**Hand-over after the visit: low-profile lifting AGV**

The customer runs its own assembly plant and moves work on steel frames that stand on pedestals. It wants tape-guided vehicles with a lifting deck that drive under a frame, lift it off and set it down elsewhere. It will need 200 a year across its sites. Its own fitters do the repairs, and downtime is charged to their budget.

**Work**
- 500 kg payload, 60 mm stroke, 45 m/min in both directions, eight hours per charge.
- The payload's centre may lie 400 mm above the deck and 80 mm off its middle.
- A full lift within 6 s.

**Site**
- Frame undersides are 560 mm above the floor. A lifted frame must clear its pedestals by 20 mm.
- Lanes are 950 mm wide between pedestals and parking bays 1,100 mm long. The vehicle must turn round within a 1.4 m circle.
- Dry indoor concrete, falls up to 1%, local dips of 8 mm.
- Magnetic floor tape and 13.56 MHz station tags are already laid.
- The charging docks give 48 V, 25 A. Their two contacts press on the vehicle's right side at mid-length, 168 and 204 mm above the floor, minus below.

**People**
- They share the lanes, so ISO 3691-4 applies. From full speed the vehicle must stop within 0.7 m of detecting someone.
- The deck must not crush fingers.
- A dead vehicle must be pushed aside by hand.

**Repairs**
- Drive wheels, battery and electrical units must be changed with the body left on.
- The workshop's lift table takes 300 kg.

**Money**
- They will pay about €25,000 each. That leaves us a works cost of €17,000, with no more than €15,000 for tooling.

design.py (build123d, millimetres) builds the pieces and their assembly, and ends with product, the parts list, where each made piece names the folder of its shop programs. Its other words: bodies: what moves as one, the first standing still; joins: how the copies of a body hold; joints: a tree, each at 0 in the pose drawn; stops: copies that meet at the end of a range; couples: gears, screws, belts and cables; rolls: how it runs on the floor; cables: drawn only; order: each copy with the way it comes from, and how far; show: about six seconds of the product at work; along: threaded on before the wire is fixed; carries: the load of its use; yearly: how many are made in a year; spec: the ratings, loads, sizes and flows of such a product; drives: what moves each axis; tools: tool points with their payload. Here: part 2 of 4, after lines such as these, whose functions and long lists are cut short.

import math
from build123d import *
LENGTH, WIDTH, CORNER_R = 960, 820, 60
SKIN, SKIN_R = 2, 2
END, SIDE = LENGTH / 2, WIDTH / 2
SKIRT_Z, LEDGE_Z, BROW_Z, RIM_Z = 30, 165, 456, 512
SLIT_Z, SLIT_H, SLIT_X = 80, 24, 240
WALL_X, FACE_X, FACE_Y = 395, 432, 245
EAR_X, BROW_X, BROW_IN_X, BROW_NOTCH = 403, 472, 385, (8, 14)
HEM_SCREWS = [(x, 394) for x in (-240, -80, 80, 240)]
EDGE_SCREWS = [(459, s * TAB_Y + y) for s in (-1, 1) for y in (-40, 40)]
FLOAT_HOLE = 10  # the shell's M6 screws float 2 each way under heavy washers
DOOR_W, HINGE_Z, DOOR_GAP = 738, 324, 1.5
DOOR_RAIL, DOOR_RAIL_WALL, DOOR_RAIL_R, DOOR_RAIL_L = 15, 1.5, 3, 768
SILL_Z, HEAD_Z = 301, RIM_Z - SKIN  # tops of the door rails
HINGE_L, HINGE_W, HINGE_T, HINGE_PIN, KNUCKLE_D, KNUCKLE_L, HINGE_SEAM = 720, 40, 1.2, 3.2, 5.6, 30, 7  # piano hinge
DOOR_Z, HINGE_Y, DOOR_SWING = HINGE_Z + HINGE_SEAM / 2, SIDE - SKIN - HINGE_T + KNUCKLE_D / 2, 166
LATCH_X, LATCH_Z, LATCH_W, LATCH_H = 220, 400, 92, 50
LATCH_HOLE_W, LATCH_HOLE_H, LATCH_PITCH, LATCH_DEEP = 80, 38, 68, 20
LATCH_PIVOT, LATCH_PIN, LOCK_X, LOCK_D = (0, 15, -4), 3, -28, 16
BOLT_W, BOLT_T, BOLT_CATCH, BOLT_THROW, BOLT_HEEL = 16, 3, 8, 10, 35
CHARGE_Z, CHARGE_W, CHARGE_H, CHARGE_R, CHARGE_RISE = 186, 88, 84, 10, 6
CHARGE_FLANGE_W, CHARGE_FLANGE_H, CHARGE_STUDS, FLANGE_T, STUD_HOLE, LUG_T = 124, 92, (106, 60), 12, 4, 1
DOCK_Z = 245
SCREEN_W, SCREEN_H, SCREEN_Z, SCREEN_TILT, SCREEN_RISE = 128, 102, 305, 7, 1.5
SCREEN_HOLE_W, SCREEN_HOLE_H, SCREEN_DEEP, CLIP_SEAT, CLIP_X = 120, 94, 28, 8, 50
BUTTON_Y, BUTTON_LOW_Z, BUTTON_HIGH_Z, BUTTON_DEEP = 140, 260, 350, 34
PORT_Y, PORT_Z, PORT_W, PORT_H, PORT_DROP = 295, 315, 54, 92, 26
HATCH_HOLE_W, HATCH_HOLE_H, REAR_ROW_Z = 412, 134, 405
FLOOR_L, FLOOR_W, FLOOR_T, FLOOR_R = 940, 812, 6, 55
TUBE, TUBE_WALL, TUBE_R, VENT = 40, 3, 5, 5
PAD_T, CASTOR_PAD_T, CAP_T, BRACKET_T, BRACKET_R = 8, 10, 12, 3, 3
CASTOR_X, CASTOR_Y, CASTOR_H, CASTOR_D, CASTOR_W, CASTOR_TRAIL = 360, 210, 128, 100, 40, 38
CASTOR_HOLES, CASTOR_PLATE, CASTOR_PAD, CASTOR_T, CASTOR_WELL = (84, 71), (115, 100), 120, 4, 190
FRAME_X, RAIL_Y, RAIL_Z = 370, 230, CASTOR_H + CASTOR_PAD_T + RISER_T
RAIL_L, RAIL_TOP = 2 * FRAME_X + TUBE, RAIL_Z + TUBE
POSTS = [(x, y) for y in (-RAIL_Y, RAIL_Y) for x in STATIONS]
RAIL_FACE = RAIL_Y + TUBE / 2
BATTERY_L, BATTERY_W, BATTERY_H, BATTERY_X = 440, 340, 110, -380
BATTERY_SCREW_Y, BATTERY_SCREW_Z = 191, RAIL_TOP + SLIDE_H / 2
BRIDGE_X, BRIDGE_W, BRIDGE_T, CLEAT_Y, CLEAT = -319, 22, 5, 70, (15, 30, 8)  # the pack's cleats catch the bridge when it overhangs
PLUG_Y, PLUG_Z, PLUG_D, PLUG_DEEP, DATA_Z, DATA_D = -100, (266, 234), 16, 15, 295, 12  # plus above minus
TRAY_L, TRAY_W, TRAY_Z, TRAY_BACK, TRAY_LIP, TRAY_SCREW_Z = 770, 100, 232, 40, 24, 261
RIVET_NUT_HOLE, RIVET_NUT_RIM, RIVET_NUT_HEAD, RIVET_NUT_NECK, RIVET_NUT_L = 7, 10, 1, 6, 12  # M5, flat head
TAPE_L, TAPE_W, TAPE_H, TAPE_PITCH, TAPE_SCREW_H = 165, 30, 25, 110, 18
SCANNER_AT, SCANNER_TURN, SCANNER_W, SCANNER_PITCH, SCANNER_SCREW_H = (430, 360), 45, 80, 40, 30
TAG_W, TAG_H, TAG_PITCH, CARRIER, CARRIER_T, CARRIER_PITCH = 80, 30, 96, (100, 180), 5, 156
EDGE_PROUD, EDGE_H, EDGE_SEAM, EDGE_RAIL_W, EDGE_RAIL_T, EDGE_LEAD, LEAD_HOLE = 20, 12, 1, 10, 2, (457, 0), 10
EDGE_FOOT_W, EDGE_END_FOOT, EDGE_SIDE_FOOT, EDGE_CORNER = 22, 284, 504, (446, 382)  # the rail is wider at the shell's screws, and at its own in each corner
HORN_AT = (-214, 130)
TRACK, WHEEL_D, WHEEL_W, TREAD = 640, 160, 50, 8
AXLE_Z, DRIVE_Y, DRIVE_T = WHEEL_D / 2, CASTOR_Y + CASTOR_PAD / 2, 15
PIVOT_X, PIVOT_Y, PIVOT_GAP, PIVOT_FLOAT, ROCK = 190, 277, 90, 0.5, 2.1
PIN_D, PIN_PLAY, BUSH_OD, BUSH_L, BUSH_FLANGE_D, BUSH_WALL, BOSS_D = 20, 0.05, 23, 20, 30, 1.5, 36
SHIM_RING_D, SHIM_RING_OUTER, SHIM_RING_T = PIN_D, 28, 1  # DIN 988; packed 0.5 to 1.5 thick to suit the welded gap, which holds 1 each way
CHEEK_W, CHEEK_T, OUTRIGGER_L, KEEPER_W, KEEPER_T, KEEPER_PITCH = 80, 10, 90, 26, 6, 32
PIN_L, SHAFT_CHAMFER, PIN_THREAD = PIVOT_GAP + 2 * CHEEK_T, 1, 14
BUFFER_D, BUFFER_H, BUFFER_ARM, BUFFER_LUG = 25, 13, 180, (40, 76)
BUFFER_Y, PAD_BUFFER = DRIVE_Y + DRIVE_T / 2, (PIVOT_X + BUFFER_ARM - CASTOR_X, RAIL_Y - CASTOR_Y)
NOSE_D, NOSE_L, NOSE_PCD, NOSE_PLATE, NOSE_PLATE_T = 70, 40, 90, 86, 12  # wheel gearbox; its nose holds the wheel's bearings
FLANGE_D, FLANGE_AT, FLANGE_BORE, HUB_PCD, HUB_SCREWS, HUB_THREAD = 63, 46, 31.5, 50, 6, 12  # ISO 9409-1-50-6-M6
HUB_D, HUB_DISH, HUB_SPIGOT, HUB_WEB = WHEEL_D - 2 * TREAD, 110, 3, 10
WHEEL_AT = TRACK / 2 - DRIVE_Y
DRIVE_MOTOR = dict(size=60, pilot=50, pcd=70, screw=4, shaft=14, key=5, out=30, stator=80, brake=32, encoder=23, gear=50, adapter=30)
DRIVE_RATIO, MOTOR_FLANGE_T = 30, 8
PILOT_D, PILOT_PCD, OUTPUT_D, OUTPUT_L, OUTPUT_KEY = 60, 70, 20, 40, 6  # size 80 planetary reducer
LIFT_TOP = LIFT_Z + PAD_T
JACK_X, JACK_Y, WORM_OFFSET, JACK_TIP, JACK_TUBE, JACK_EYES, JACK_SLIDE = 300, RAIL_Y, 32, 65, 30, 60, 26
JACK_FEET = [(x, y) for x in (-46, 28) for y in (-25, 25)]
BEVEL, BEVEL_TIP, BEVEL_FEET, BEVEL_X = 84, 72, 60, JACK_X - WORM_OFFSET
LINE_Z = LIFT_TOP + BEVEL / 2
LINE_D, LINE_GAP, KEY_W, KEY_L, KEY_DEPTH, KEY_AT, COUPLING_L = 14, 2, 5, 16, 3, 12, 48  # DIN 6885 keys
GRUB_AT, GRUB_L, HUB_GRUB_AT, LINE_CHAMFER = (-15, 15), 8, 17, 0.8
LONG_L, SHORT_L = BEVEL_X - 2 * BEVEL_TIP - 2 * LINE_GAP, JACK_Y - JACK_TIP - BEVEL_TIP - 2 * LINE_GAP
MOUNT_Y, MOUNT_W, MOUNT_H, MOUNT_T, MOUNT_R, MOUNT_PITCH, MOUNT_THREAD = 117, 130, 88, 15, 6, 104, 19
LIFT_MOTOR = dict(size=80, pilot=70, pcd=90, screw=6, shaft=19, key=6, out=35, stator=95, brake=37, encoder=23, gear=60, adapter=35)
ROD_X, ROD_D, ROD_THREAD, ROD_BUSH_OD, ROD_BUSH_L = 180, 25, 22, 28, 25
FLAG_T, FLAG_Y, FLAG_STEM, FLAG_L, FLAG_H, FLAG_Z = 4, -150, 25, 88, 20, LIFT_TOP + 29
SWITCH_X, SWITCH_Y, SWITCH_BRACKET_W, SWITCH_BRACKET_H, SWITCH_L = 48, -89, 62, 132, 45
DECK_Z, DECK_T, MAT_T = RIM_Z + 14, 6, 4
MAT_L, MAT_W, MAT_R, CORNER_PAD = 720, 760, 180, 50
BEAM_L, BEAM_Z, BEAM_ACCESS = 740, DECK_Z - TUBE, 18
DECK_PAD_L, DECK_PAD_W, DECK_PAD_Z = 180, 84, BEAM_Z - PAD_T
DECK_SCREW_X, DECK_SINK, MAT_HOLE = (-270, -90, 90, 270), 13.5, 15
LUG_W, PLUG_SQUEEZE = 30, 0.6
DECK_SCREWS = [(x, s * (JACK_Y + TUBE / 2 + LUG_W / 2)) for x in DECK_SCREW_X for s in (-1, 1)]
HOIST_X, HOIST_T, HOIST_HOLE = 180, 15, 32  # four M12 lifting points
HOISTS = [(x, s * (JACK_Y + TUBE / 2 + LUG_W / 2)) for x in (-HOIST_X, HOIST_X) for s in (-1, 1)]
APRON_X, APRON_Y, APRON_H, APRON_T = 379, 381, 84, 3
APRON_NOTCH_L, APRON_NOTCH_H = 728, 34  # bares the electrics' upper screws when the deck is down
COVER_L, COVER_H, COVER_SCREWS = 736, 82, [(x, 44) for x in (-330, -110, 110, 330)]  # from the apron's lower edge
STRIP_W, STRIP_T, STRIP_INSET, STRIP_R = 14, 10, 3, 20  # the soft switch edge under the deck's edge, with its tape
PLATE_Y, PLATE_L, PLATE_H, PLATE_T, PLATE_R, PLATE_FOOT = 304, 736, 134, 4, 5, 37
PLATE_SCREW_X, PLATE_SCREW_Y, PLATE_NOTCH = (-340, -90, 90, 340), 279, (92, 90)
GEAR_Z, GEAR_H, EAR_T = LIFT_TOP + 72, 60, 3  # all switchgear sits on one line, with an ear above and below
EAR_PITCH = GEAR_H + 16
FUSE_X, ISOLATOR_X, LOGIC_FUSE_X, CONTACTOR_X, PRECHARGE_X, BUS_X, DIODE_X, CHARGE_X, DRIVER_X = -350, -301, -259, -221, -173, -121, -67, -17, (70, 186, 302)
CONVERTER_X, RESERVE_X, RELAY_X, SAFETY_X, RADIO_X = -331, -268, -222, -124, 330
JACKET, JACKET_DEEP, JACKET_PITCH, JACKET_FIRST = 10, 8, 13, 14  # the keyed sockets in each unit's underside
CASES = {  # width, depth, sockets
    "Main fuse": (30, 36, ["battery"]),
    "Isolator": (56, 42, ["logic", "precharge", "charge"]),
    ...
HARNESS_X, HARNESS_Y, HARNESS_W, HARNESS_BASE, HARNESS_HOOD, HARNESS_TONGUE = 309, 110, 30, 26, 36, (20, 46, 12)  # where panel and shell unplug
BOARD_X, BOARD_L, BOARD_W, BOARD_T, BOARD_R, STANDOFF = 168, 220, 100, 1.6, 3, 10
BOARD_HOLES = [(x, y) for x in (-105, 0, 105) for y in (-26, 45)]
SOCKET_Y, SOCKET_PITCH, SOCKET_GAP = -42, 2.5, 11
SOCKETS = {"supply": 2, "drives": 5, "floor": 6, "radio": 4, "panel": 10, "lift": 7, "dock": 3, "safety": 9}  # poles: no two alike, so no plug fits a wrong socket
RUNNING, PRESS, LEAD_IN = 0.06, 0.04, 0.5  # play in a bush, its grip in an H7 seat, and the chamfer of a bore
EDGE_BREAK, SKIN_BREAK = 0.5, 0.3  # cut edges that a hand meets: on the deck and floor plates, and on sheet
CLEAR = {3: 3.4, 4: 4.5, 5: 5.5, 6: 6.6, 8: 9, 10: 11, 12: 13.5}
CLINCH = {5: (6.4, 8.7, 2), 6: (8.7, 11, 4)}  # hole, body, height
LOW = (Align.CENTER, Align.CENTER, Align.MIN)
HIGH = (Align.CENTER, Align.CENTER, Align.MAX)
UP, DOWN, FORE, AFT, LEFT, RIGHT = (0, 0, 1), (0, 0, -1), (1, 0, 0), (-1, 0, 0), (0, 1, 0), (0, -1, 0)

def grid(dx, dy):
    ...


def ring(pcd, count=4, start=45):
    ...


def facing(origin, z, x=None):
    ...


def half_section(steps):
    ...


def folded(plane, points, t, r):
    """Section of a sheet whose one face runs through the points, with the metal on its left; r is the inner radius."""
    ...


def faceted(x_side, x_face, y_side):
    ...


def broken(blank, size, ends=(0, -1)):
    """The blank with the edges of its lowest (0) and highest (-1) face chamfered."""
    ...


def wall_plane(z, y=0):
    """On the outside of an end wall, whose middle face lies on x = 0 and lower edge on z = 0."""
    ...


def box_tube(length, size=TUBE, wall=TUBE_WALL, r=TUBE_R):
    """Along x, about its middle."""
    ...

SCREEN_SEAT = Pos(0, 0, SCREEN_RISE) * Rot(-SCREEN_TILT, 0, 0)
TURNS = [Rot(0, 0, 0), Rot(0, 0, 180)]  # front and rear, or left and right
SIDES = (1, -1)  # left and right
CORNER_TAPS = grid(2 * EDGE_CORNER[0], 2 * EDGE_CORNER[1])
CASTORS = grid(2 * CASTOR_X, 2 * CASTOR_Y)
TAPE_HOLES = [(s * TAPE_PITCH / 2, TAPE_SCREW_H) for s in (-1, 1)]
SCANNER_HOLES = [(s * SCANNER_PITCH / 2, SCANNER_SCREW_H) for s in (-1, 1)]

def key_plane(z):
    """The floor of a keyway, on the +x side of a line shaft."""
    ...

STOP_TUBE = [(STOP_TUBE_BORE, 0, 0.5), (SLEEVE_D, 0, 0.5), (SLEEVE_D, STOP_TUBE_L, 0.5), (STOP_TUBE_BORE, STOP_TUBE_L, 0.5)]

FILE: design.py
def make_stop_tube():
    """Stands on a guide sleeve, round the rod; the deck pad lands on it."""
    with BuildPart() as tube:
        revolve(half_section(STOP_TUBE), Axis.Z)
    return tube.part


# Deck


def make_deck_beam():
    with BuildPart() as beam:
        add(box_tube(BEAM_L))
        with GridLocations(2 * ROD_X, 0, 2, 1):
            Hole(BEAM_ACCESS / 2)
    return beam.part


def beam_lug(t, m):
    """Welded to a beam's side, flush with its top, and tapped after welding."""
    with BuildPart() as lug:
        with BuildSketch():
            RectangleRounded(LUG_W, LUG_W, 4)
        extrude(amount=-t)
        Hole(m / 2)
    return lug.part


def make_deck_lug():
    return beam_lug(PAD_T, 6)


def make_lifting_lug():
    return beam_lug(HOIST_T, 12)


def make_deck_pad():
    """Carries one jack's head, at its origin, and one guide rod. All four are faced and drilled in one setting after welding."""
    with BuildPart() as pad:
        with BuildSketch(), Locations(((ROD_X - JACK_X) / 2, 0)):
            RectangleRounded(DECK_PAD_L, DECK_PAD_W, 10)
        extrude(amount=PAD_T)
        with GridLocations(0, JACK_EYES, 1, 2):
            Hole(CLEAR[8] / 2)
        with Locations((ROD_X - JACK_X, 0)):
            Hole(CLEAR[10] / 2)
    return pad.part


def make_switch_flag():
    top = DECK_Z - 2 * TUBE_R - FLAG_Z
    with BuildPart() as flag:
        with BuildSketch() as side:
            Polygon((0, 0), (FLAG_L, 0), (FLAG_L, FLAG_H), (FLAG_STEM, FLAG_H), (FLAG_STEM, top), (0, top), align=None)
            fillet(side.vertices(), 3)
        extrude(amount=FLAG_T)
    return flag.part


DECK_OUTLINE = [(s * x, s * y) for s in SIDES for x, y in faceted(EAR_X, BROW_X, SIDE)]


def deck_blank():
    with BuildPart() as plate:
        with BuildSketch() as plan:
            Polygon(*DECK_OUTLINE, align=None)
            fillet(plan.vertices(), 5)
        extrude(amount=DECK_T)
        with Locations(DECK_SCREWS):
            Hole(CLEAR[6] / 2)
        with Locations(HOISTS):
            Hole(CLEAR[12] / 2)
    return plate.part


def make_deck_plate():
    with BuildPart() as plate:
        add(broken(deck_blank(), EDGE_BREAK))
        with Locations([(x, y, DECK_T) for x, y in DECK_SCREWS]):
            CounterSinkHole(CLEAR[6] / 2, DECK_SINK / 2, counter_sink_angle=90)  # ISO 10642 M6
    return plate.part


def make_apron():
    """Half of the guard that closes the gap under the raised deck."""
    with BuildPart() as apron:
        extrude(folded(Plane.XY, [(APRON_T - APRON_X, -APRON_Y), (APRON_X, -APRON_Y), (APRON_X, APRON_Y)], APRON_T, BRACKET_R), APRON_H, dir=DOWN)
        with BuildSketch(Plane.XZ.offset(APRON_Y)), Locations((0, -APRON_H)):
            RectangleRounded(APRON_NOTCH_L, 2 * APRON_NOTCH_H, 5)
            with Locations(COVER_SCREWS):
                Circle(CLINCH[5][0] / 2)
        extrude(amount=-APRON_T, mode=Mode.SUBTRACT)
    return apron.part


def make_apron_cover():
    """Closes the apron's notch. With the deck down it is unscrewed and taken out through the door."""
    with BuildPart() as cover:
        with BuildSketch():
            RectangleRounded(COVER_L, COVER_H, 3, align=(Align.CENTER, Align.MIN))
            with Locations(COVER_SCREWS):
                Circle(CLEAR[5] / 2, mode=Mode.SUBTRACT)
        extrude(amount=SKIN)
    return cover.part


def make_mat():
    with BuildPart() as mat:
        with BuildSketch():
            RectangleRounded(MAT_L, MAT_W, MAT_R)
            with Locations(DECK_SCREWS):
                Circle(MAT_HOLE / 2, mode=Mode.SUBTRACT)
            with Locations(HOISTS):
                Circle(HOIST_HOLE / 2, mode=Mode.SUBTRACT)  # for a DIN 580 M12 eye bolt's collar
        extrude(amount=MAT_T)
    return mat.part


def rubber_plug(hole):
    with BuildPart() as plug:  # closes the mat over a deck screw or a lifting point
        Cylinder((hole + PLUG_SQUEEZE) / 2, MAT_T, align=LOW)
    return plug.part


def make_mat_plug():
    return rubber_plug(MAT_HOLE)


def make_lifting_plug():
    return rubber_plug(HOIST_HOLE)


def make_corner_pad():
    """Its origin is the deck's corner; turned over, it suits the other hand."""
    lean = CORNER_PAD * (BROW_X - EAR_X) / (SIDE - FACE_Y)
    with BuildPart() as pad:
        with BuildSketch() as plan:
            Polygon((-CORNER_PAD, 0), (0, 0), (lean, CORNER_PAD), (-CORNER_PAD, CORNER_PAD), align=None)
            fillet(plan.vertices(), 5)
        extrude(amount=MAT_T / 2, both=True)
    return pad.part


# Electrical plates and board

POWER_X = [FUSE_X, ISOLATOR_X, LOGIC_FUSE_X, CONTACTOR_X, PRECHARGE_X, BUS_X, DIODE_X, CHARGE_X, *DRIVER_X]
CONTROL_X = [CONVERTER_X, RESERVE_X, RELAY_X, SAFETY_X, RADIO_X]
POWER_TAPS = [(x, GEAR_Z + s * EAR_PITCH / 2, 4) for x in POWER_X for s in (-1, 1)]
CONTROL_TAPS = [(-x, GEAR_Z + s * EAR_PITCH / 2, 4) for x in CONTROL_X for s in (-1, 1)] + [(x - BOARD_X, GEAR_Z + y, 3) for x, y in BOARD_HOLES]


def gear_plate(taps, notched):
    """Its face lies on y = 0 and looks toward -y; its foot stands on z = 0."""
    with BuildPart() as plate:
        extrude(folded(Plane.YZ, [(0, PLATE_H), (0, 0), (PLATE_FOOT, 0)], PLATE_T, PLATE_R), PLATE_L / 2, both=True)
        with Locations([(x, PLATE_Y - PLATE_SCREW_Y) for x in PLATE_SCREW_X]):
            Hole(CLEAR[6] / 2)
        for x, z, m in taps:
            with Locations(facing((x, 0, z - LIFT_TOP), RIGHT)):
                Cylinder(m / 2, PLATE_T, align=HIGH, mode=Mode.SUBTRACT)
        if notched:
            with BuildSketch(Plane.XZ):
                RectangleRounded(PLATE_NOTCH[0], 2 * PLATE_NOTCH[1], 6)  # the lift motor passes here
            extrude(amount=PLATE_FOOT, both=True, mode=Mode.SUBTRACT)
    return plate.part


def make_power_plate():
    return gear_plate(POWER_TAPS, notched=False)


def make_control_plate():
    return gear_plate(CONTROL_TAPS, notched=True)


def socket_x(name):
    """The middle of a socket in the board's row."""
    widths = [(poles - 1) * SOCKET_PITCH + SOCKET_GAP for poles in SOCKETS.values()]
    k = list(SOCKETS).index(name)
    return sum(widths[:k]) + widths[k] / 2 - sum(widths) / 2


def make_controller_board():
    with BuildPart() as board:
        with BuildSketch():
            RectangleRounded(BOARD_L, BOARD_W, BOARD_R)
            with Locations(BOARD_HOLES):
                Circle(3.2 / 2, mode=Mode.SUBTRACT)
        extrude(amount=BOARD_T)
    return board.part


# Bought drive parts, to their catalogue sizes


def reducer_body(m):
    """Ring gear and motor adapter, behind the mounting face on z = 0."""
    rear, gear = -m["gear"] - m["adapter"], -m["gear"]
    with BuildPart() as body:
        revolve(half_section([(0, 0), (80, 0, 1), (80, gear, 1), (0, gear)]), Axis.Z)
        with BuildSketch(Plane.XY.offset(gear)):
            RectangleRounded(m["size"], m["size"], 3)
        extrude(amount=-m["adapter"])
        revolve(half_section([(0, -12), (56, -12), (56, -32), (16.1, -32), (16.1, gear + 4), (40, gear + 4), (40, rear + 8), (30.1, rear + 8),
                              (30.1, rear + 4), (m["pilot"], rear + 4), (m["pilot"], rear), (0, rear)]), Axis.Z, mode=Mode.SUBTRACT)
        with Locations([(x, y, rear) for x, y in ring(m["pcd"])]):
            Cylinder(m["screw"] / 2, 14, align=LOW, mode=Mode.SUBTRACT)
        with Locations(facing((0, 0, rear + HUB_GRUB_AT), LEFT)):
            Cylinder(5, m["size"], align=LOW, mode=Mode.SUBTRACT)  # for the key to the input hub
    return body.part


def make_lift_reducer():
    with BuildPart() as case:
        add(reducer_body(LIFT_MOTOR))
        revolve(half_section([(0, 3), (PILOT_D - 0.04, 3, 0.5), (PILOT_D - 0.04, 0), (0, 0)]), Axis.Z)
        Cylinder(25.1 / 2, 24, mode=Mode.SUBTRACT)
        with Locations(ring(PILOT_PCD)):
            Cylinder(6 / 2, 12, align=HIGH, mode=Mode.SUBTRACT)
    return case.part


FLANGE_BACK = FLANGE_AT - HUB_THREAD - 2


def make_drive_reducer():
    with BuildPart() as case:
        add(reducer_body(DRIVE_MOTOR))
        with BuildSketch():
            RectangleRounded(NOSE_PLATE, NOSE_PLATE, 10)
            with Locations(ring(NOSE_PCD)):
                Circle(6 / 2, mode=Mode.SUBTRACT)
        extrude(amount=-NOSE_PLATE_T)
        revolve(half_section([(0, NOSE_L), (NOSE_D - 0.04, NOSE_L, 1), (NOSE_D - 0.04, 0), (0, 0)]), Axis.Z)
        revolve(half_section([(0, NOSE_L), (FLANGE_D + 0.2, NOSE_L), (FLANGE_D + 0.2, FLANGE_BACK - 0.1), (45.1, FLANGE_BACK - 0.1), (45.1, -12), (0, -12)]), Axis.Z, mode=Mode.SUBTRACT)
    return case.part


def make_drive_output():
    with BuildPart() as output:
        revolve(half_section([(0, FLANGE_AT - 6), (FLANGE_BORE, FLANGE_AT - 6), (FLANGE_BORE, FLANGE_AT), (FLANGE_D - 0.04, FLANGE_AT, 0.5), (FLANGE_D - 0.04, FLANGE_BACK),
                              (45, FLANGE_BACK), (45, -12.1), (54, -12.1), (54, -31.9), (0, -31.9)]), Axis.Z)
        with Locations([(x, y, FLANGE_AT) for x, y in ring(HUB_PCD, HUB_SCREWS, 0)]):
            Cylinder(6 / 2, HUB_THREAD, align=HIGH, mode=Mode.SUBTRACT)
    return output.part


HUB_SEAT = FLANGE_AT - WHEEL_AT  # from the wheel's middle


def make_wheel_hub():
    half, spigot, web = WHEEL_W / 2, HUB_SEAT - HUB_SPIGOT, HUB_SEAT + HUB_WEB
    with BuildPart() as hub:
        revolve(half_section([(HUB_DISH, -half, 1), (HUB_D, -half, 0.5), (HUB_D, half, 0.5), (HUB_DISH, half, 1), (HUB_DISH, web, 3), (FLANGE_BORE, web), (FLANGE_BORE, HUB_SEAT),
                              (FLANGE_D, HUB_SEAT), (FLANGE_D, spigot, LEAD_IN), (HUB_DISH, spigot, 3)]), Axis.Z)
        with Locations(ring(HUB_PCD, HUB_SCREWS, 0)):
            Hole(CLEAR[6] / 2)
    return hub.part


def make_tread():
    with BuildPart() as tread:
        with BuildSketch(Plane.XZ) as half:
            with Locations((HUB_D / 2, 0)):
                Rectangle(TREAD, WHEEL_W - 2, align=(Align.MIN, Align.CENTER))
            fillet(half.vertices().group_by(Axis.X)[-1], 4)
        revolve(axis=Axis.Z)
    return tread.part


def make_reducer_output():
    with BuildPart() as output:
        revolve(half_section([(0, OUTPUT_L), (OUTPUT_D - 0.02, OUTPUT_L, 0.8), (OUTPUT_D - 0.02, 3), (25, 3), (25, -12.1), (54, -12.1), (54, -31.9), (0, -31.9)]), Axis.Z)
        with BuildSketch(Plane((OUTPUT_D / 2 - 3.5, 0, OUTPUT_L - 16), x_dir=UP, z_dir=FORE)):
            SlotOverall(28, OUTPUT_KEY - 0.02)
        extrude(amount=OUTPUT_KEY)
    return output.part


def reducer_input(m):
    rear, gear = -m["gear"] - m["adapter"], -m["gear"]
    with BuildPart() as sun:  # sun shaft with its keyed hub
        revolve(half_section([(0, -32.2), (16, -32.2), (16, gear + 3.9), (38, gear + 3.9), (38, rear + 8.1), (30, rear + 8.1), (30, rear + 4.5),
                              (m["shaft"], rear + 4.5, 0.5), (m["shaft"], rear + m["out"] + 1), (0, rear + m["out"] + 1)]), Axis.Z)
        with Locations(facing((0, 0, rear + HUB_GRUB_AT), LEFT)):
            Cylinder(5 / 2, m["size"], align=LOW, mode=Mode.SUBTRACT)
        with Locations((0, 0, rear)):
            Box(m["shaft"] / 2 + 2.3, m["key"], m["out"] + 1, align=(Align.MIN, Align.CENTER, Align.MIN), mode=Mode.SUBTRACT)
    return sun.part


def motor_outline(m):
    notch = m["size"] - 2 * (m["pcd"] / 2 / math.sqrt(2) - m["screw"] - 1.5)
    with BuildSketch() as outline:
        Rectangle(m["size"], m["size"])
        with GridLocations(m["size"], m["size"], 2, 2):
            RectangleRounded(notch, notch, 3, mode=Mode.SUBTRACT)
    return outline.sketch


def motor_stator(m):
    core = m["size"] / 2 + 1
    with BuildPart() as stator:
        extrude(motor_outline(m), -m["stator"])
        with BuildSketch():
            RectangleRounded(m["size"], m["size"], 3)
        extrude(amount=-MOTOR_FLANGE_T)
        Cylinder(m["pilot"] / 2 - 0.02, 3, align=LOW)
        revolve(half_section([(0, 3), (m["shaft"] + 0.1, 3), (m["shaft"] + 0.1, -14), (core, -14), (core, 10 - m["stator"]), (12.1, 10 - m["stator"]),
                              (12.1, -m["stator"]), (0, -m["stator"])]), Axis.Z, mode=Mode.SUBTRACT)
        with Locations(ring(m["pcd"])):
            Hole(CLEAR[m["screw"]] / 2)
    return stator.part


def motor_rotor(m):
    core, tail = m["size"] / 2, -m["stator"] - m["brake"] - 10
    with BuildPart() as rotor:
        revolve(half_section([(0, m["out"]), (m["shaft"], m["out"], 0.5), (m["shaft"], -14.1), (core, -14.1), (core, 10.1 - m["stator"]),
                              (12, 10.1 - m["stator"]), (12, tail), (0, tail)]), Axis.Z)
        with BuildSketch(Plane((m["shaft"] / 2 - 3, 0, m["out"] - 13), x_dir=UP, z_dir=FORE)):
            SlotOverall(20, m["key"])
        extrude(amount=5)
    return rotor.part


def motor_socket(m, part):
    """The middle of the plug on the brake (power and brake leads) or on the encoder."""
    return (0, m["size"] / 2 + 6, -m["stator"] - (m["brake"] / 2 if part == "brake" else m["brake"] + m["encoder"] / 2))


def motor_tail(m, part):
    x, y, z = motor_socket(m, part)
    with BuildPart() as tail:
        extrude(Pos(0, 0, z) * motor_outline(m), m[part] / 2, both=True)
        with Locations((x, y, z)):
            Box(24, 12, 16)
        with Locations((0, 0, z + m[part] / 2)):
            Cylinder(6.5, m[part] if part == "brake" else 12, align=HIGH, mode=Mode.SUBTRACT)
    return tail.part


def make_pivot_bush():
    """Its flange seats on z = 0."""
    with BuildPart() as bush:
        revolve(half_section([(PIN_D, -BUSH_L), (BUSH_OD + PRESS, -BUSH_L, 0.3), (BUSH_OD + PRESS, 0), (BUSH_FLANGE_D, 0), (BUSH_FLANGE_D, BUSH_WALL), (PIN_D, BUSH_WALL, 0.8)]), Axis.Z)
    return bush.part


def make_pivot_shim():
    with BuildPart() as shim:
        with BuildSketch():
            Circle(SHIM_RING_OUTER / 2)
            Circle(SHIM_RING_D / 2 + 0.03, mode=Mode.SUBTRACT)  # the hole runs a little over the shaft
        extrude(amount=SHIM_RING_T)
    return shim.part


def make_buffer():
    with BuildPart() as buffer:
        revolve(half_section([(0, -BUFFER_H), (BUFFER_D, -BUFFER_H, 2), (BUFFER_D, 0), (6, 0), (6, 8, 0.5), (0, 8)]), Axis.Z)
    return buffer.part


def make_castor_plate():
    with BuildPart() as plate:
        with BuildSketch():
            RectangleRounded(*CASTOR_PLATE, 10)
            with Locations(grid(*CASTOR_HOLES)):
                Circle(CLEAR[8] / 2, mode=Mode.SUBTRACT)
        extrude(amount=-CASTOR_T)
        revolve(half_section([(0, -CASTOR_T), (74, -CASTOR_T), (74, -11.9, 2), (14, -11.9), (14, -22.1), (22, -22.1), (22, -25, 1), (0, -25)]), Axis.Z)  # race and king pin
    return plate.part


CASTOR_AXLE = (-CASTOR_TRAIL, 0, CASTOR_D / 2 - CASTOR_H)


def make_castor_fork():
    leg = CASTOR_W / 2 + 3
    with BuildPart() as fork:
        extrude(folded(Plane.YZ, [(-leg, -CASTOR_H), (-leg, -22), (leg, -22), (leg, -CASTOR_H)], 4, 4), CASTOR_D, both=True)
        with BuildSketch(Plane.XZ):
            Polygon((-CASTOR_TRAIL - 15, CASTOR_AXLE[2] - 12), (-CASTOR_TRAIL + 12, CASTOR_AXLE[2] - 12), (36, -30), (36, -18), (-36, -18), (-CASTOR_TRAIL - 15, CASTOR_AXLE[2] + 10), align=None)
        extrude(amount=CASTOR_D, both=True, mode=Mode.INTERSECT)
        with Locations((0, 0, -12)):
            Cylinder(38, 6, align=HIGH)
        Hole(7.05)
        with Locations(facing(CASTOR_AXLE, LEFT)):
            Cylinder(6, 2 * leg + 8)
        with BuildSketch(*[Plane((CASTOR_AXLE[0], s * (leg + 4), CASTOR_AXLE[2]), x_dir=FORE, z_dir=(0, s, 0)) for s in (-1, 1)]):
            RegularPolygon(9, 6, major_radius=False)
        extrude(amount=7)
    return fork.part


def make_castor_wheel():
    half, hub = CASTOR_W / 2, CASTOR_W / 2 + 2.8
    with BuildPart() as wheel:
        revolve(half_section([(12.1, -hub), (30, -hub), (34, 8 - half), (72, 8 - half), (78, -half), (CASTOR_D, -half, 3), (CASTOR_D, half, 3), (78, half),
                              (72, half - 8), (34, half - 8), (30, hub), (12.1, hub)]), Axis.Z)
    return wheel.part


def keyed_shaft(steps, tips):
    """A bought shaft along z, with a key near each tip."""
    with BuildPart() as shaft:
        revolve(half_section(steps), Axis.Z)
        with BuildSketch(*[key_plane(z - math.copysign(KEY_AT, z)) for z in tips]):
            SlotOverall(KEY_L, KEY_W)
        extrude(amount=KEY_W)
    return shaft.part


def make_jack_housing():
    """It stands on z = 0 round the screw; the worm lies along y."""
    with BuildPart() as housing:
        with BuildSketch(), Locations((-9, 0)):
            RectangleRounded(98, 72, 6)
        extrude(amount=74)
        revolve(half_section([(0, -52), (JACK_TUBE, -52, 1), (JACK_TUBE, 0), (56, 0), (56, BEVEL, 2), (0, BEVEL)]), Axis.Z)
        with Locations(facing((-WORM_OFFSET, 0, BEVEL / 2), LEFT)):
            Cylinder(18, 78)
            Cylinder(LINE_D / 2 + 0.05, 78, mode=Mode.SUBTRACT)
            Cylinder(11.5, 40.2, mode=Mode.SUBTRACT)
        revolve(half_section([(0, -50), (22, -50), (22, 19.9), (34.1, 19.9), (34.1, 33), (44, 33), (44, 51), (34.1, 51), (34.1, 64.1), (20.2, 64.1),
                              (20.2, BEVEL), (0, BEVEL)]), Axis.Z, mode=Mode.SUBTRACT)
        with Locations(JACK_FEET):
            Cylinder(8 / 2, 15, align=LOW, mode=Mode.SUBTRACT)
    return housing.part


def make_jack_worm():
    return keyed_shaft([(0, -JACK_TIP), (LINE_D, -JACK_TIP, 0.8), (LINE_D, -20), (21, -20, 1), (21, 20, 1), (LINE_D, 20), (LINE_D, JACK_TIP, 0.8), (0, JACK_TIP)], (-JACK_TIP, JACK_TIP))


def make_jack_wheel():
    with BuildPart() as wheel:  # the worm wheel is the screw's nut
        revolve(half_section([(20.1, 20), (34, 20), (34, 34), (42, 34, 1), (42, 50, 1), (34, 50), (34, 64), (20.1, 64)]), Axis.Z)
    return wheel.part


def make_jack_screw():
    top = DECK_PAD_Z - LIFT_TOP
    with BuildPart() as screw:  # Tr20 x 4
        revolve(half_section([(0, -45), (20, -45, 2), (20, top - 28), (34, top - 28, 1), (34, top), (0, top)]), Axis.Z)
        with BuildSketch(Plane.XY.offset(top)):
            SlotOverall(JACK_EYES + 22, 44, rotation=90)
            with GridLocations(0, JACK_EYES, 1, 2):
                Circle(8 / 2, mode=Mode.SUBTRACT)
        extrude(amount=-12)
    return screw.part


def make_bevel_housing():
    """About its middle: the through shaft along x, the branch along +y."""
    with BuildPart() as housing:
        Box(BEVEL, BEVEL, BEVEL)
        chamfer(housing.edges(), 3)
        Box(50, 50, 50, mode=Mode.SUBTRACT)
        for way in (FORE, AFT, LEFT):
            with Locations(facing(Vector(way) * (BEVEL / 2), way)):
                Cylinder(28, 5, align=LOW)
                Cylinder(LINE_D / 2 + 0.05, 40, mode=Mode.SUBTRACT)
        with Locations([(x, y, -BEVEL / 2) for x, y in grid(BEVEL_FEET, BEVEL_FEET)]):
            Cylinder(8 / 2, 15, align=LOW, mode=Mode.SUBTRACT)
    return housing.part


def make_bevel_shaft():
    return keyed_shaft([(0, -BEVEL_TIP), (LINE_D, -BEVEL_TIP, 0.8), (LINE_D, -24.9), (30, -24.9), (43.6, -22), (23.6, -12), (LINE_D, -12), (LINE_D, 20), (22, 20),
                        (22, 24.9), (LINE_D, 24.9), (LINE_D, BEVEL_TIP, 0.8), (0, BEVEL_TIP)], (-BEVEL_TIP, BEVEL_TIP))


def make_bevel_branch():
    return keyed_shaft([(0, 12), (23.6, 12), (43.6, 22), (30, 24.9), (LINE_D, 24.9), (LINE_D, 47.1), (20, 47.1), (20, 48.5), (LINE_D, 48.5),
                        (LINE_D, BEVEL_TIP, 0.8), (0, BEVEL_TIP)], (BEVEL_TIP,))


def jaw_coupling(outside, bore, key):
    """Hubs with keyways and set screws; the half toward -z takes a line shaft."""
    half = COUPLING_L / 2
    with BuildPart() as coupling:
        revolve(half_section([(LINE_D, -half, 0.5), (outside, -half, 1), (outside, -6), (outside - 3, -6), (outside - 3, 6), (outside, 6), (outside, half, 1),
                              (bore, half, 0.5), *([(bore, 0), (LINE_D, 0)] if bore != LINE_D else [])]), Axis.Z)
        Box(LINE_D / 2 + 2.3, KEY_W, half, align=(Align.MIN, Align.CENTER, Align.MAX), mode=Mode.SUBTRACT)
        Box(bore / 2 + 2.3 + (key - KEY_W) / 2, key, half, align=(Align.MIN, Align.CENTER, Align.MIN), mode=Mode.SUBTRACT)
        with Locations([facing((0, 0, z), LEFT) for z in GRUB_AT]):
            Cylinder(5 / 2, outside, align=LOW, mode=Mode.SUBTRACT)
    return coupling.part


def make_key():
    with BuildPart() as key:
        with BuildSketch():
            SlotOverall(KEY_L, KEY_W)
        extrude(amount=KEY_W)
    return key.part


def make_eye_bolt():
    with BuildPart() as eye:
        revolve(half_section([(0, -20.5), (12, -20.5, 1), (12, 0), (30, 0), (30, 5), (18, 10), (0, 10)]), Axis.Z)
        with Locations(facing((0, 0, 26.5), FORE)):
            Torus(21, 5.5)
    return eye.part


# Bought fittings and electrics


def hinge_leaf(way):
    """About its pin, which lies along x; the fixed leaf (-1) hangs down and holds the pin, the door's (1) stands up."""
    count = HINGE_L // KNUCKLE_L
    with BuildPart() as leaf:
        with Locations((0, way * HINGE_W / 4, -KNUCKLE_D / 2)):
            Box(HINGE_L, HINGE_W / 2, HINGE_T, align=LOW)
        Cylinder(KNUCKLE_D / 2, HINGE_L, rotation=(0, 90, 0))
        with Locations((way * KNUCKLE_L / 2, 0)), GridLocations(2 * KNUCKLE_L, 0, count // 2, 1):
            Box(KNUCKLE_L + 0.2, KNUCKLE_D + 0.6, KNUCKLE_D + 0.6, mode=Mode.SUBTRACT)
        Cylinder(HINGE_PIN / 2 + (way > 0) * RUNNING / 2, HINGE_L, rotation=(0, 90, 0), mode=Mode.SUBTRACT if way > 0 else Mode.ADD)
    return leaf.part


def make_latch_pan():
    deep = LATCH_DEEP - 3
    with BuildPart() as pan:
        with BuildSketch():
            RectangleRounded(LATCH_W, LATCH_H, 4)
        extrude(amount=2.5)
        chamfer(pan.edges().group_by(Axis.Z)[-1], 1)
        with BuildSketch():
            RectangleRounded(LATCH_HOLE_W, LATCH_HOLE_H, 3)
        extrude(amount=-deep)
        with BuildSketch(Plane.XY.offset(2.5)):
            RectangleRounded(LATCH_HOLE_W - 4, LATCH_HOLE_H - 4, 2)
        extrude(amount=-11, mode=Mode.SUBTRACT)
        with Locations((LOCK_X, 0, 1)):
            Cylinder(LOCK_D / 2, 10, align=HIGH)  # key lock
            Box(2, 9, 6, align=HIGH, mode=Mode.SUBTRACT)
        with Locations((0, 0, -deep)), GridLocations(LATCH_PITCH, 0, 2, 1):
            Cylinder(4 / 2, 7, align=LOW, mode=Mode.SUBTRACT)
        with Locations(facing(LATCH_PIVOT, FORE)):
            Cylinder(LATCH_PIN / 2, LATCH_HOLE_W, mode=Mode.SUBTRACT)
    return pan.part


def make_latch_paddle():
    with BuildPart() as paddle:
        heel = LOCK_X + LOCK_D / 2 + 2
        extrude(folded(Plane.YZ.offset(heel), [(-2, 0), (14, 0), (14, -8.5)], 2, 1), LATCH_HOLE_W / 2 - 4 - heel, dir=FORE)
        with Locations(facing(LATCH_PIVOT, FORE)):
            Cylinder(LATCH_PIN / 2, LATCH_HOLE_W)
    return paddle.part


def make_latch_clamp():
    """The rear clamp, with the guide of the sprung bolt."""
    with BuildPart() as clamp:
        with BuildSketch(Plane.XY.offset(-SKIN)):
            RectangleRounded(LATCH_W, LATCH_H, 4)
        extrude(amount=SKIN - LATCH_DEEP)
        with Locations((0, BOLT_HEEL + 3, BOLT_T / 2 - LATCH_DEEP)):
            Box(BOLT_W + 10, 34, BOLT_T + 6)
        with BuildSketch():
            RectangleRounded(LATCH_HOLE_W + 0.4, LATCH_HOLE_H + 0.4, 3)
        extrude(amount=3 - LATCH_DEEP, mode=Mode.SUBTRACT)
        with BuildSketch(Plane.XY.offset(-LATCH_DEEP - 0.05)), Locations((0, BOLT_HEEL - BOLT_THROW)):
            Rectangle(BOLT_W + 4.1, BOLT_THROW + 5, align=(Align.CENTER, Align.MIN))
            Rectangle(BOLT_W + 0.1, LATCH_H, align=(Align.CENTER, Align.MIN))
        extrude(amount=BOLT_T + 0.1, mode=Mode.SUBTRACT)
        with GridLocations(LATCH_PITCH, 0, 2, 1):
            Hole(CLEAR[4] / 2)
    return clamp.part


def make_latch_bolt():
    """Its grip is set to draw the door onto the head rail."""
    with BuildPart() as bolt:
        with BuildSketch(Plane.XY.offset(-LATCH_DEEP)), Locations((0, BOLT_HEEL)):
            Rectangle(BOLT_W + 4, 5, align=(Align.CENTER, Align.MIN))
            Rectangle(BOLT_W, HEAD_Z - DOOR_RAIL + BOLT_CATCH - LATCH_Z - BOLT_HEEL, align=(Align.CENTER, Align.MIN))
        extrude(amount=BOLT_T)
        chamfer(bolt.edges().group_by(Axis.Y)[-1].sort_by(Axis.Z)[0], BOLT_T - 0.5)
    return bolt.part


def make_screen():
    with BuildPart() as screen:
        with BuildSketch():
            RectangleRounded(SCREEN_W, SCREEN_H, 3)
        extrude(amount=5)
        chamfer(screen.edges().group_by(Axis.Z)[-1], 1)
        Box(SCREEN_HOLE_W - 1, SCREEN_HOLE_H - 1, SCREEN_DEEP, align=HIGH)
        with Locations((0, 0, -SCREEN_DEEP)), GridLocations(2 * CLIP_X, 0, 2, 1):
            Cylinder(4 / 2, 9, align=LOW, mode=Mode.SUBTRACT)
        with Locations((0, 0, 3.5)):
            Box(98, 70, 2, align=LOW, mode=Mode.SUBTRACT)
    return screen.part


def make_screen_clip():
    reach = SCREEN_HOLE_W / 2 - CLIP_X + 3
    with BuildPart() as clip:
        extrude(folded(Plane.XZ, [(reach, SCREEN_DEEP - CLIP_SEAT), (reach, 0), (-7, 0)], EAR_T, 1), 8, both=True)
        Hole(CLEAR[4] / 2)
    return clip.part


def make_screen_glass():
    with BuildPart() as glass:
        with Locations((0, 0, 3.5)):
            Box(98, 70, 1, align=LOW)
    return glass.part


def button_body(d, collar, rise):
    with BuildPart() as body:
        revolve(half_section([(0, rise), (collar, rise, 1), (collar, 0), (d, 0), (d, -14), (d - 2, -14), (d - 2, -BUTTON_DEEP, 0.5), (0, -BUTTON_DEEP)]), Axis.Z)
    return body.part


def button_cap(d, seat, height):
    with BuildPart() as cap:
        with Locations((0, 0, seat)):
            Cylinder(d / 2, height, align=LOW)
        fillet(cap.edges().group_by(Axis.Z)[-1], height / 2)
    return cap.part


def make_mushroom():
    with BuildPart() as head:
        with Locations((0, 0, 18)):
            Cylinder(20, 14, align=LOW)
        fillet(head.edges().group_by(Axis.Z)[-1], 8)
        with Locations((0, 0, 11)):
            Cylinder(9, 7, align=LOW)
    return head.part


def make_release_switch():
    with BuildPart() as switch:
        add(button_body(22, 29, 8))
        with Locations((0, 0, 8)):
            Cylinder(9, 8, align=LOW)
            Box(2, 9, 8, align=LOW, mode=Mode.SUBTRACT)
    return switch.part


def make_port_frame():
    with BuildPart() as frame:
        with BuildSketch(), Locations((0, PORT_DROP)):
            RectangleRounded(PORT_W, PORT_H, 5)
        extrude(amount=5)
        Cylinder(11, 16, align=HIGH)
        with Locations((0, 0, 5)):
            Box(12, 14, 14, align=HIGH, mode=Mode.SUBTRACT)  # RJ45 mouth
    return frame.part


def make_port_lid():
    with BuildPart() as lid:
        with BuildSketch(Plane.XY.offset(5)), Locations((0, PORT_DROP + 4)):
            RectangleRounded(PORT_W - 10, PORT_H - 18, 3)
        extrude(amount=3)
        chamfer(lid.edges().group_by(Axis.Z)[-1], 1)
        with Locations((0, 0, 5)):
            Box(12, 14, 8, align=HIGH)  # dust plug
    return lid.part


def make_port_hinge():
    with BuildPart() as hinge:
        Box(14, 12, 6, align=LOW)
        fillet(hinge.edges().filter_by(Axis.X).group_by(Axis.Z)[-1], 4)
    return hinge.part


def make_dock_sensor():
    with BuildPart() as sensor:
        with BuildSketch():
            SlotOverall(28, 15)
        extrude(amount=3)
        Cylinder(6, 20, align=HIGH)
    return sensor.part


def make_antenna():
    with BuildPart() as puck:
        revolve(half_section([(0, 14), (46, 14, 5), (46, 0), (22, 0), (22, -16), (0, -16)]), Axis.Z)
    return puck.part

def make_safety_edge():
    """Half of the soft switch edge that runs all round under the skirt, on its rail; z = 0 is the top of the floor plate."""
    with BuildPart() as edge:
        with BuildSketch(Plane.XY.offset(-0.5)):
            RectangleRounded(LENGTH + 2 * EDGE_PROUD, WIDTH + 2 * EDGE_PROUD, CORNER_R + EDGE_PROUD)
        extrude(amount=0.5 - EDGE_H)
        chamfer(edge.edges().group_by(Axis.Z)[0] + edge.edges().group_by(Axis.Z)[-1], 2)
        with BuildSketch():
            RectangleRounded(FLOOR_L, FLOOR_W, FLOOR_R)
        extrude(amount=-EDGE_H, mode=Mode.SUBTRACT)
        with BuildSketch(Plane.XY.offset(-FLOOR_T)):
            RectangleRounded(FLOOR_L, FLOOR_W, FLOOR_R)
            RectangleRounded(FLOOR_L - 2 * EDGE_RAIL_W, FLOOR_W - 2 * EDGE_RAIL_W, FLOOR_R - EDGE_RAIL_W, mode=Mode.SUBTRACT)
            with Locations((FLOOR_L / 2, 0)):
                Rectangle(EDGE_FOOT_W, EDGE_END_FOOT, align=(Align.MAX, Align.CENTER))
            with GridLocations(0, FLOOR_W - EDGE_FOOT_W, 1, 2):
                Rectangle(EDGE_SIDE_FOOT, EDGE_FOOT_W)
            with Locations(CORNER_TAPS):
                Circle(EDGE_RAIL_W)
                Circle(CLEAR[5] / 2, mode=Mode.SUBTRACT)
        extrude(amount=-EDGE_RAIL_T)
        split(bisect_by=Plane.YZ.offset(EDGE_SEAM / 2))
        with Locations(EDGE_SCREWS + [(x, s * y) for x, y in HEM_SCREWS if x > 0 for s in SIDES]):
            Hole(FLOAT_HOLE / 2)
    return edge.part


def make_pinch_strip():
    """One closed frame on the shell's rim, so that no finger lies between two strips."""
    with BuildPart() as strip:
        with BuildSketch() as plan:
            Polygon(*DECK_OUTLINE, align=None)
            offset(amount=-STRIP_INSET, kind=Kind.INTERSECTION)
            fillet(plan.vertices(), STRIP_R)
            offset(amount=-STRIP_W, mode=Mode.SUBTRACT)
        extrude(amount=STRIP_T)
        fillet(strip.edges().group_by(Axis.Z)[-1], STRIP_T / 2)
    return strip.part


def make_cable_bush():
    with BuildPart() as bush:
        revolve(half_section([(6, -5), (LEAD_HOLE + PRESS, -5, 0.5), (LEAD_HOLE + PRESS, 0), (12.5, 0), (12.5, 1.6, 0.5), (6, 1.6, 0.8)]), Axis.Z)
    return bush.part


def make_scanner():
    """Its flat back lies toward -x, and its beam in the middle of the slit."""
    beam = SLIT_Z + SLIT_H / 2 - SKIRT_Z
    with BuildPart() as scanner:
        with BuildSketch(Plane.XY.offset(3)):
            Circle(SCANNER_W / 2)
            Rectangle(SCANNER_W / 2, SCANNER_W, align=(Align.MAX, Align.CENTER))
        extrude(amount=beam - 18)
        revolve(half_section([(0, beam - 15), (70, beam - 15), (76, beam + 15), (SCANNER_W, beam + 15), (SCANNER_W, beam + 33, 4), (0, beam + 33)]), Axis.Z)
        with Locations([facing((-SCANNER_W / 2, y, z), FORE) for y, z in SCANNER_HOLES]):
            Cylinder(4 / 2, 9, align=LOW, mode=Mode.SUBTRACT)
    return scanner.part


def make_tape_sensor():
    with BuildPart() as sensor:
        Box(TAPE_W, TAPE_L, TAPE_H, align=LOW)
        chamfer(sensor.edges().filter_by(Axis.Y), 1.5)
        with Locations([facing((-TAPE_W / 2, y, z), FORE) for y, z in TAPE_HOLES]):
            Cylinder(4 / 2, 9, align=LOW, mode=Mode.SUBTRACT)
    return sensor.part


def eared_case(width, height, depth, pitch=EAR_PITCH):
    with BuildPart() as case:
        with BuildSketch():
            RectangleRounded(width, height, 3)
        extrude(amount=depth)
        chamfer(case.edges().group_by(Axis.Z)[-1], 1.5)
        with BuildSketch():
            RectangleRounded(max(width - 20, 10), pitch + 12, 3)
        extrude(amount=EAR_T)
        with GridLocations(0, pitch, 1, 2):
            Hole(CLEAR[5 if pitch == TAG_PITCH else 4] / 2)
    return case.part


def jacket(name, lead):
    """Where a lead's socket lies in a unit's underside: across it, and out from the plate."""
    width, depth, leads = CASES[name]
    columns = min(len(leads), max(1, (width - 4) // JACKET_PITCH))
    row, column = divmod(leads.index(lead), columns)
    return (column - (columns - 1) / 2) * JACKET_PITCH, JACKET_FIRST + row * JACKET_PITCH


def gear_case(name):
    width, depth, leads = CASES[name]
    with BuildPart() as case:
        add(eared_case(width, GEAR_H, depth))
        with BuildSketch(Plane.XZ.offset(GEAR_H / 2)), Locations([jacket(name, lead) for lead in leads]):
            Rectangle(JACKET, JACKET)
            with Locations((JACKET / 2, JACKET / 2)):
                Rectangle(2, 2, rotation=45, mode=Mode.SUBTRACT)  # key
        extrude(amount=-JACKET_DEEP, mode=Mode.SUBTRACT)
    return case.part


def make_servo_drive():
    with BuildPart() as drive:
        add(gear_case("Servo drive"))
        with Locations((0, 0, 46)), GridLocations(9, 0, 11, 1):
            Box(5, GEAR_H, 10, align=HIGH, mode=Mode.SUBTRACT)  # fins
    return drive.part


def contactor(name):
    with BuildPart() as case:
        add(gear_case(name))
        Cylinder(20, 58, align=LOW)
    return case.part


def make_isolator():
    with BuildPart() as isolator:
        add(gear_case("Isolator"))
        Cylinder(21, 48, align=LOW)
        Box(10, 42, 64, align=LOW)
    return isolator.part


def make_safety_controller():
    with BuildPart() as relay:
        add(gear_case("Safety controller"))
        with Locations((0, 0, 56)), GridLocations(25, 0, 5, 1):
            Box(1.5, GEAR_H, 3, align=HIGH, mode=Mode.SUBTRACT)
    return relay.part


def tongue_outline(code, grip=0):
    """Each of the three harness plugs has its key in another place."""
    width, length, deep = HARNESS_TONGUE
    with BuildSketch() as outline:
        RectangleRounded(width + grip, length + grip, 2)
        with Locations((width / 2, 12 * (code - 1))):
            Rectangle(6, 5, mode=Mode.SUBTRACT)
    return outline.sketch


def harness_socket(code):
    with BuildPart() as base:
        add(eared_case(HARNESS_W, GEAR_H, HARNESS_BASE))
        extrude(Pos(0, 0, HARNESS_BASE) * tongue_outline(code), -HARNESS_TONGUE[2], mode=Mode.SUBTRACT)
    return base.part


def harness_plug(code):
    with BuildPart() as hood:
        with BuildSketch():
            RectangleRounded(HARNESS_W, GEAR_H, 3)
        extrude(amount=HARNESS_HOOD)
        chamfer(hood.edges().group_by(Axis.Z)[-1], 2)
        extrude(tongue_outline(code, PRESS), 0.5 - HARNESS_TONGUE[2])
    return hood.part


def make_battery():
    """The origin is the foot of its rear face."""
    ear = BATTERY_SCREW_Z - RAIL_TOP - BRACKET_T
    with BuildPart() as battery:
        Box(BATTERY_L, BATTERY_W, BATTERY_H, align=(Align.MIN, Align.CENTER, Align.MIN))
        fillet(battery.edges().filter_by(Axis.X), 5)
        with BuildSketch(Plane.YZ), Locations((0, ear)):
            RectangleRounded(2 * BATTERY_SCREW_Y + 20, 40, 4)
            with GridLocations(2 * BATTERY_SCREW_Y, 0, 2, 1):
                Circle(CLEAR[6] / 2, mode=Mode.SUBTRACT)
        extrude(amount=-EAR_T)
        extrude(folded(Plane.XY.offset(80), [(0, 70), (-32, 70), (-32, -50), (0, -50)], 8, 4), 12, dir=UP)  # handle
        with Locations([(BATTERY_L, s * CLEAT_Y, BATTERY_H) for s in SIDES]):
            Box(*CLEAT, align=(Align.MAX, Align.CENTER, Align.MIN))
        for d, z in (*((PLUG_D, z) for z in PLUG_Z), (DATA_D, DATA_Z)):
            with Locations(facing((PLUG_DEEP, PLUG_Y, z - RAIL_TOP - BRACKET_T), AFT)):
                Cylinder(d / 2, 2 * PLUG_DEEP, align=LOW, mode=Mode.SUBTRACT)
    return battery.part


def angled_plug(d):
    with BuildPart() as plug:
        revolve(half_section([(0, -PLUG_DEEP), (d + PRESS, -PLUG_DEEP, 1), (d + PRESS, 4), (1.5 * d, 4), (1.5 * d, 28, 2), (0, 28)]), Axis.Z)
        with Locations(facing((0, 0, 18), RIGHT)):
            Cylinder(d / 2 - 1, 20, align=LOW)  # cable outlet
    return plug.part


def make_lift_switch():
    with BuildPart() as switch:
        revolve(half_section([(0, 0), (12, 0, 0.5), (12, SWITCH_L, 0.5), (0, SWITCH_L)]), Axis.Z)
    return switch.part


def make_cable_lug():
    with BuildPart() as lug:
        with BuildSketch():
            Circle(6)
            Rectangle(8, 14, align=(Align.CENTER, Align.MIN))
            Circle(5.3 / 2, mode=Mode.SUBTRACT)
        extrude(amount=LUG_T)
        with Locations(facing((0, 9, 4), LEFT)):
            Cylinder(3.9, 9, align=LOW)
    return lug.part


# Standard parts


def socket_screw(m, length, head, height, crown):
    with BuildPart() as screw:
        revolve(half_section([(0, -length), (m, -length, min(0.12 * m, 0.6)), (m, 0), (head, 0), (head, height - crown[1]), (crown[0], height), (0, height)]), Axis.Z)
        with BuildSketch(Plane.XY.offset(height)):
            RegularPolygon(0.38 * m if height >= m else 0.3 * m, 6, major_radius=False)
        extrude(amount=-0.55 * height, mode=Mode.SUBTRACT)
    return screw.part


def cap_screw(m, length):
    head = {3: 5.5, 4: 7, 5: 8.5, 6: 10, 8: 13, 10: 16, 12: 18}[m]
    return socket_screw(m, length, head, m, (0.9 * head, 0.1 * m))


def button_screw(m, length):
    head = {4: 7.6, 5: 9.5, 6: 10.5}[m]
    return socket_screw(m, length, head, 0.55 * m, (0.8 * m, 0.4 * m))


def countersunk_screw(m, length):
    with BuildPart() as screw:
        revolve(half_section([(0, -length), (m, -length, 0.6), (m, -0.62 * m), (2.24 * m, 0), (0, 0)]), Axis.Z)
        with BuildSketch():
            RegularPolygon(m / 3, 6, major_radius=False)
        extrude(amount=-0.4 * m, mode=Mode.SUBTRACT)
    return screw.part


def pin(d, low, high):
    with BuildPart() as shank:
        revolve(half_section([(0, low), (d, low, 0.4), (d, high, 0.4), (0, high)]), Axis.Z)
    return shank.part


def grub_screw(m, length):
    with BuildPart() as screw:
        add(pin(m, -length, 0))
        with BuildSketch():
            RegularPolygon(m / 4, 6, major_radius=False)
        extrude(amount=-0.6 * m, mode=Mode.SUBTRACT)
    return screw.part


def lock_nut(m, flats, hexagon, height):
    with BuildPart() as nut:
        add(hex_nut(m, flats, hexagon))
        revolve(half_section([(m, hexagon), (flats - 0.4, hexagon), (flats - 0.4, height, 0.5), (m, height)]), Axis.Z)
    return nut.part


def make_rivet_nut():
    with BuildPart() as nut:
        revolve(half_section([(5, -RIVET_NUT_L), (RIVET_NUT_HOLE, -RIVET_NUT_L, 0.4), (RIVET_NUT_HOLE, 0), (RIVET_NUT_RIM, 0), (RIVET_NUT_RIM, RIVET_NUT_HEAD),
                              (5.6, RIVET_NUT_HEAD), (5.6, -RIVET_NUT_NECK), (5, -RIVET_NUT_NECK)]), Axis.Z)
    return nut.part


def hex_nut(m, flats, height):
    with BuildPart() as nut:
        with BuildSketch():
            RegularPolygon(flats / 2, 6, major_radius=False)
            Circle(m / 2, mode=Mode.SUBTRACT)
        extrude(amount=height)
    return nut.part


def clinch_nut(m):
    hole, body, height = CLINCH[m]
    with BuildPart() as nut:
        revolve(half_section([(m, -0.9), (hole, -0.9), (hole, 0), (body, 0), (body, height), (m, height)]), Axis.Z)
    return nut.part


def make_standoff():
    with BuildPart() as standoff:
        with BuildSketch():
            RegularPolygon(5.5 / 2, 6, major_radius=False)
        extrude(amount=STANDOFF)
        Cylinder(1.5, 6, align=HIGH)
        with Locations((0, 0, STANDOFF)):
            Cylinder(1.5, 6, align=HIGH, mode=Mode.SUBTRACT)
    return standoff.part


# Places. Where there is a pair, the front or the left one comes first.

WALLS = [turn * Pos(0, -SIDE, SKIRT_Z) for turn in TURNS]  # right, left
DOORS = [turn * facing((0, SIDE, 0), LEFT, AFT) for turn in TURNS]
HINGES = [door * Pos(0, HINGE_Z, HINGE_Y - SIDE) for door in DOORS]
LATCHES = [door * Pos(x, LATCH_Z) for door in DOORS for x in (-LATCH_X, LATCH_X)]
CHARGER = DOORS[1] * Pos(0, CHARGE_Z)
DOCK = DOORS[1] * Pos(0, DOCK_Z)
FRONT, REAR = [turn * facing((FACE_X, 0, 0), FORE, LEFT) for turn in TURNS]
PANEL = FRONT * Pos(0, 0, SKIN)
SCREEN = PANEL * Pos(0, SCREEN_Z)
SCREEN_CLIPS = [SCREEN * SCREEN_SEAT * turn * Pos(CLIP_X, 0, -SCREEN_DEEP) for turn in TURNS]
STOPS = [PANEL * Pos(BUTTON_Y, BUTTON_LOW_Z), REAR * Pos(-BUTTON_Y, REAR_ROW_Z)]
START, RESET, POWER = PANEL * Pos(BUTTON_Y, BUTTON_HIGH_Z), PANEL * Pos(-BUTTON_Y, BUTTON_HIGH_Z), PANEL * Pos(-BUTTON_Y, BUTTON_LOW_Z)
ANTENNA, RELEASE = REAR * Pos(BUTTON_Y, REAR_ROW_Z), REAR * Pos(0, REAR_ROW_Z)
PORT = Pos(FACE_X, 0, LEDGE_Z) * Location(wall_plane(PORT_Z - PORT_DROP, -PORT_Y))
BEHIND = Pos(0, 0, -SKIN) * Rot(180, 0, 0)  # on the back of a sheet
UNDER = Rot(180, 0, 0)
STAND = Rot(0, -90, 0)  # a tube upright
HORN = Pos(*HORN_AT, SKIRT_Z - FLOOR_T) * UNDER
TRAY_NUTS = [turn * facing((x, RAIL_FACE, TRAY_SCREW_Z), LEFT) for turn in TURNS for x, y in POSTS[4:]]
COVERS = [turn * facing((0, -APRON_Y, DECK_Z - APRON_H), RIGHT, FORE) for turn in TURNS]  # right, left

AXLES = [turn * facing((0, DRIVE_Y, AXLE_Z), LEFT, AFT) for turn in TURNS]
DRIVE_MOTORS = [axle * Pos(0, 0, -DRIVE_MOTOR["gear"] - DRIVE_MOTOR["adapter"]) for axle in AXLES]
WHEELS = [axle * Pos(0, 0, WHEEL_AT) for axle in AXLES]
HANDS = [Location(), UNDER]  # a flat piece as it lies on the left, and turned over on the right
PIVOTS = [facing((PIVOT_X, s * PIVOT_Y, AXLE_Z), (0, s, 0), (-s, 0, 0)) for s in SIDES]
KEEPERS = [pivot * Pos(0, 0, PIN_L / 2) for pivot in PIVOTS]
BUFFER_SEATS = [turn * Pos(s * (PIVOT_X - BUFFER_ARM), BUFFER_Y, RAIL_Z - CHEEK_T) for turn, s in zip(TURNS, SIDES)]
CASTOR_TOPS = [Pos(x, y, CASTOR_H) for x, y in CASTORS]

LIFT_GEAR = facing((0, MOUNT_Y, LINE_Z), RIGHT, FORE)
LIFT_SERVO = LIFT_GEAR * Pos(0, 0, -LIFT_MOTOR["gear"] - LIFT_MOTOR["adapter"]) * Rot(0, 0, 180)
BEVELS = [Pos(0, 0, LINE_Z), *(turn * Pos(BEVEL_X, 0, LINE_Z) * Rot(0, 0, 90) for turn in TURNS)]
LONG_SHAFTS = [turn * facing((BEVEL_TIP + LINE_GAP, 0, LINE_Z), FORE, UP) for turn in TURNS]
SHORT_SHAFTS = [turn * facing((BEVEL_X, s * (BEVEL_TIP + LINE_GAP), LINE_Z), (0, s, 0), UP) for turn in TURNS for s in (-1, 1)]
LINES = [(at, LONG_L) for at in LONG_SHAFTS] + [(at, SHORT_L) for at in SHORT_SHAFTS]
COUPLINGS = [at * Pos(0, 0, z) for at, length in LINES for z in (-LINE_GAP / 2, length + LINE_GAP / 2)]
MOTOR_COUPLING = facing((0, BEVEL_TIP + LINE_GAP, LINE_Z), LEFT, UP)
GRUBS = [at * facing((0, d / 2 + GRUB_L, z), LEFT) for at, d, z in (
    *[(at, LINE_D, z) for at in COUPLINGS for z in GRUB_AT],
    *zip(2 * [MOTOR_COUPLING], (LINE_D, OUTPUT_D), GRUB_AT),
    (LIFT_SERVO * TURNS[1], LIFT_MOTOR["shaft"], HUB_GRUB_AT),
    *[(at, DRIVE_MOTOR["shaft"], HUB_GRUB_AT) for at in DRIVE_MOTORS])]
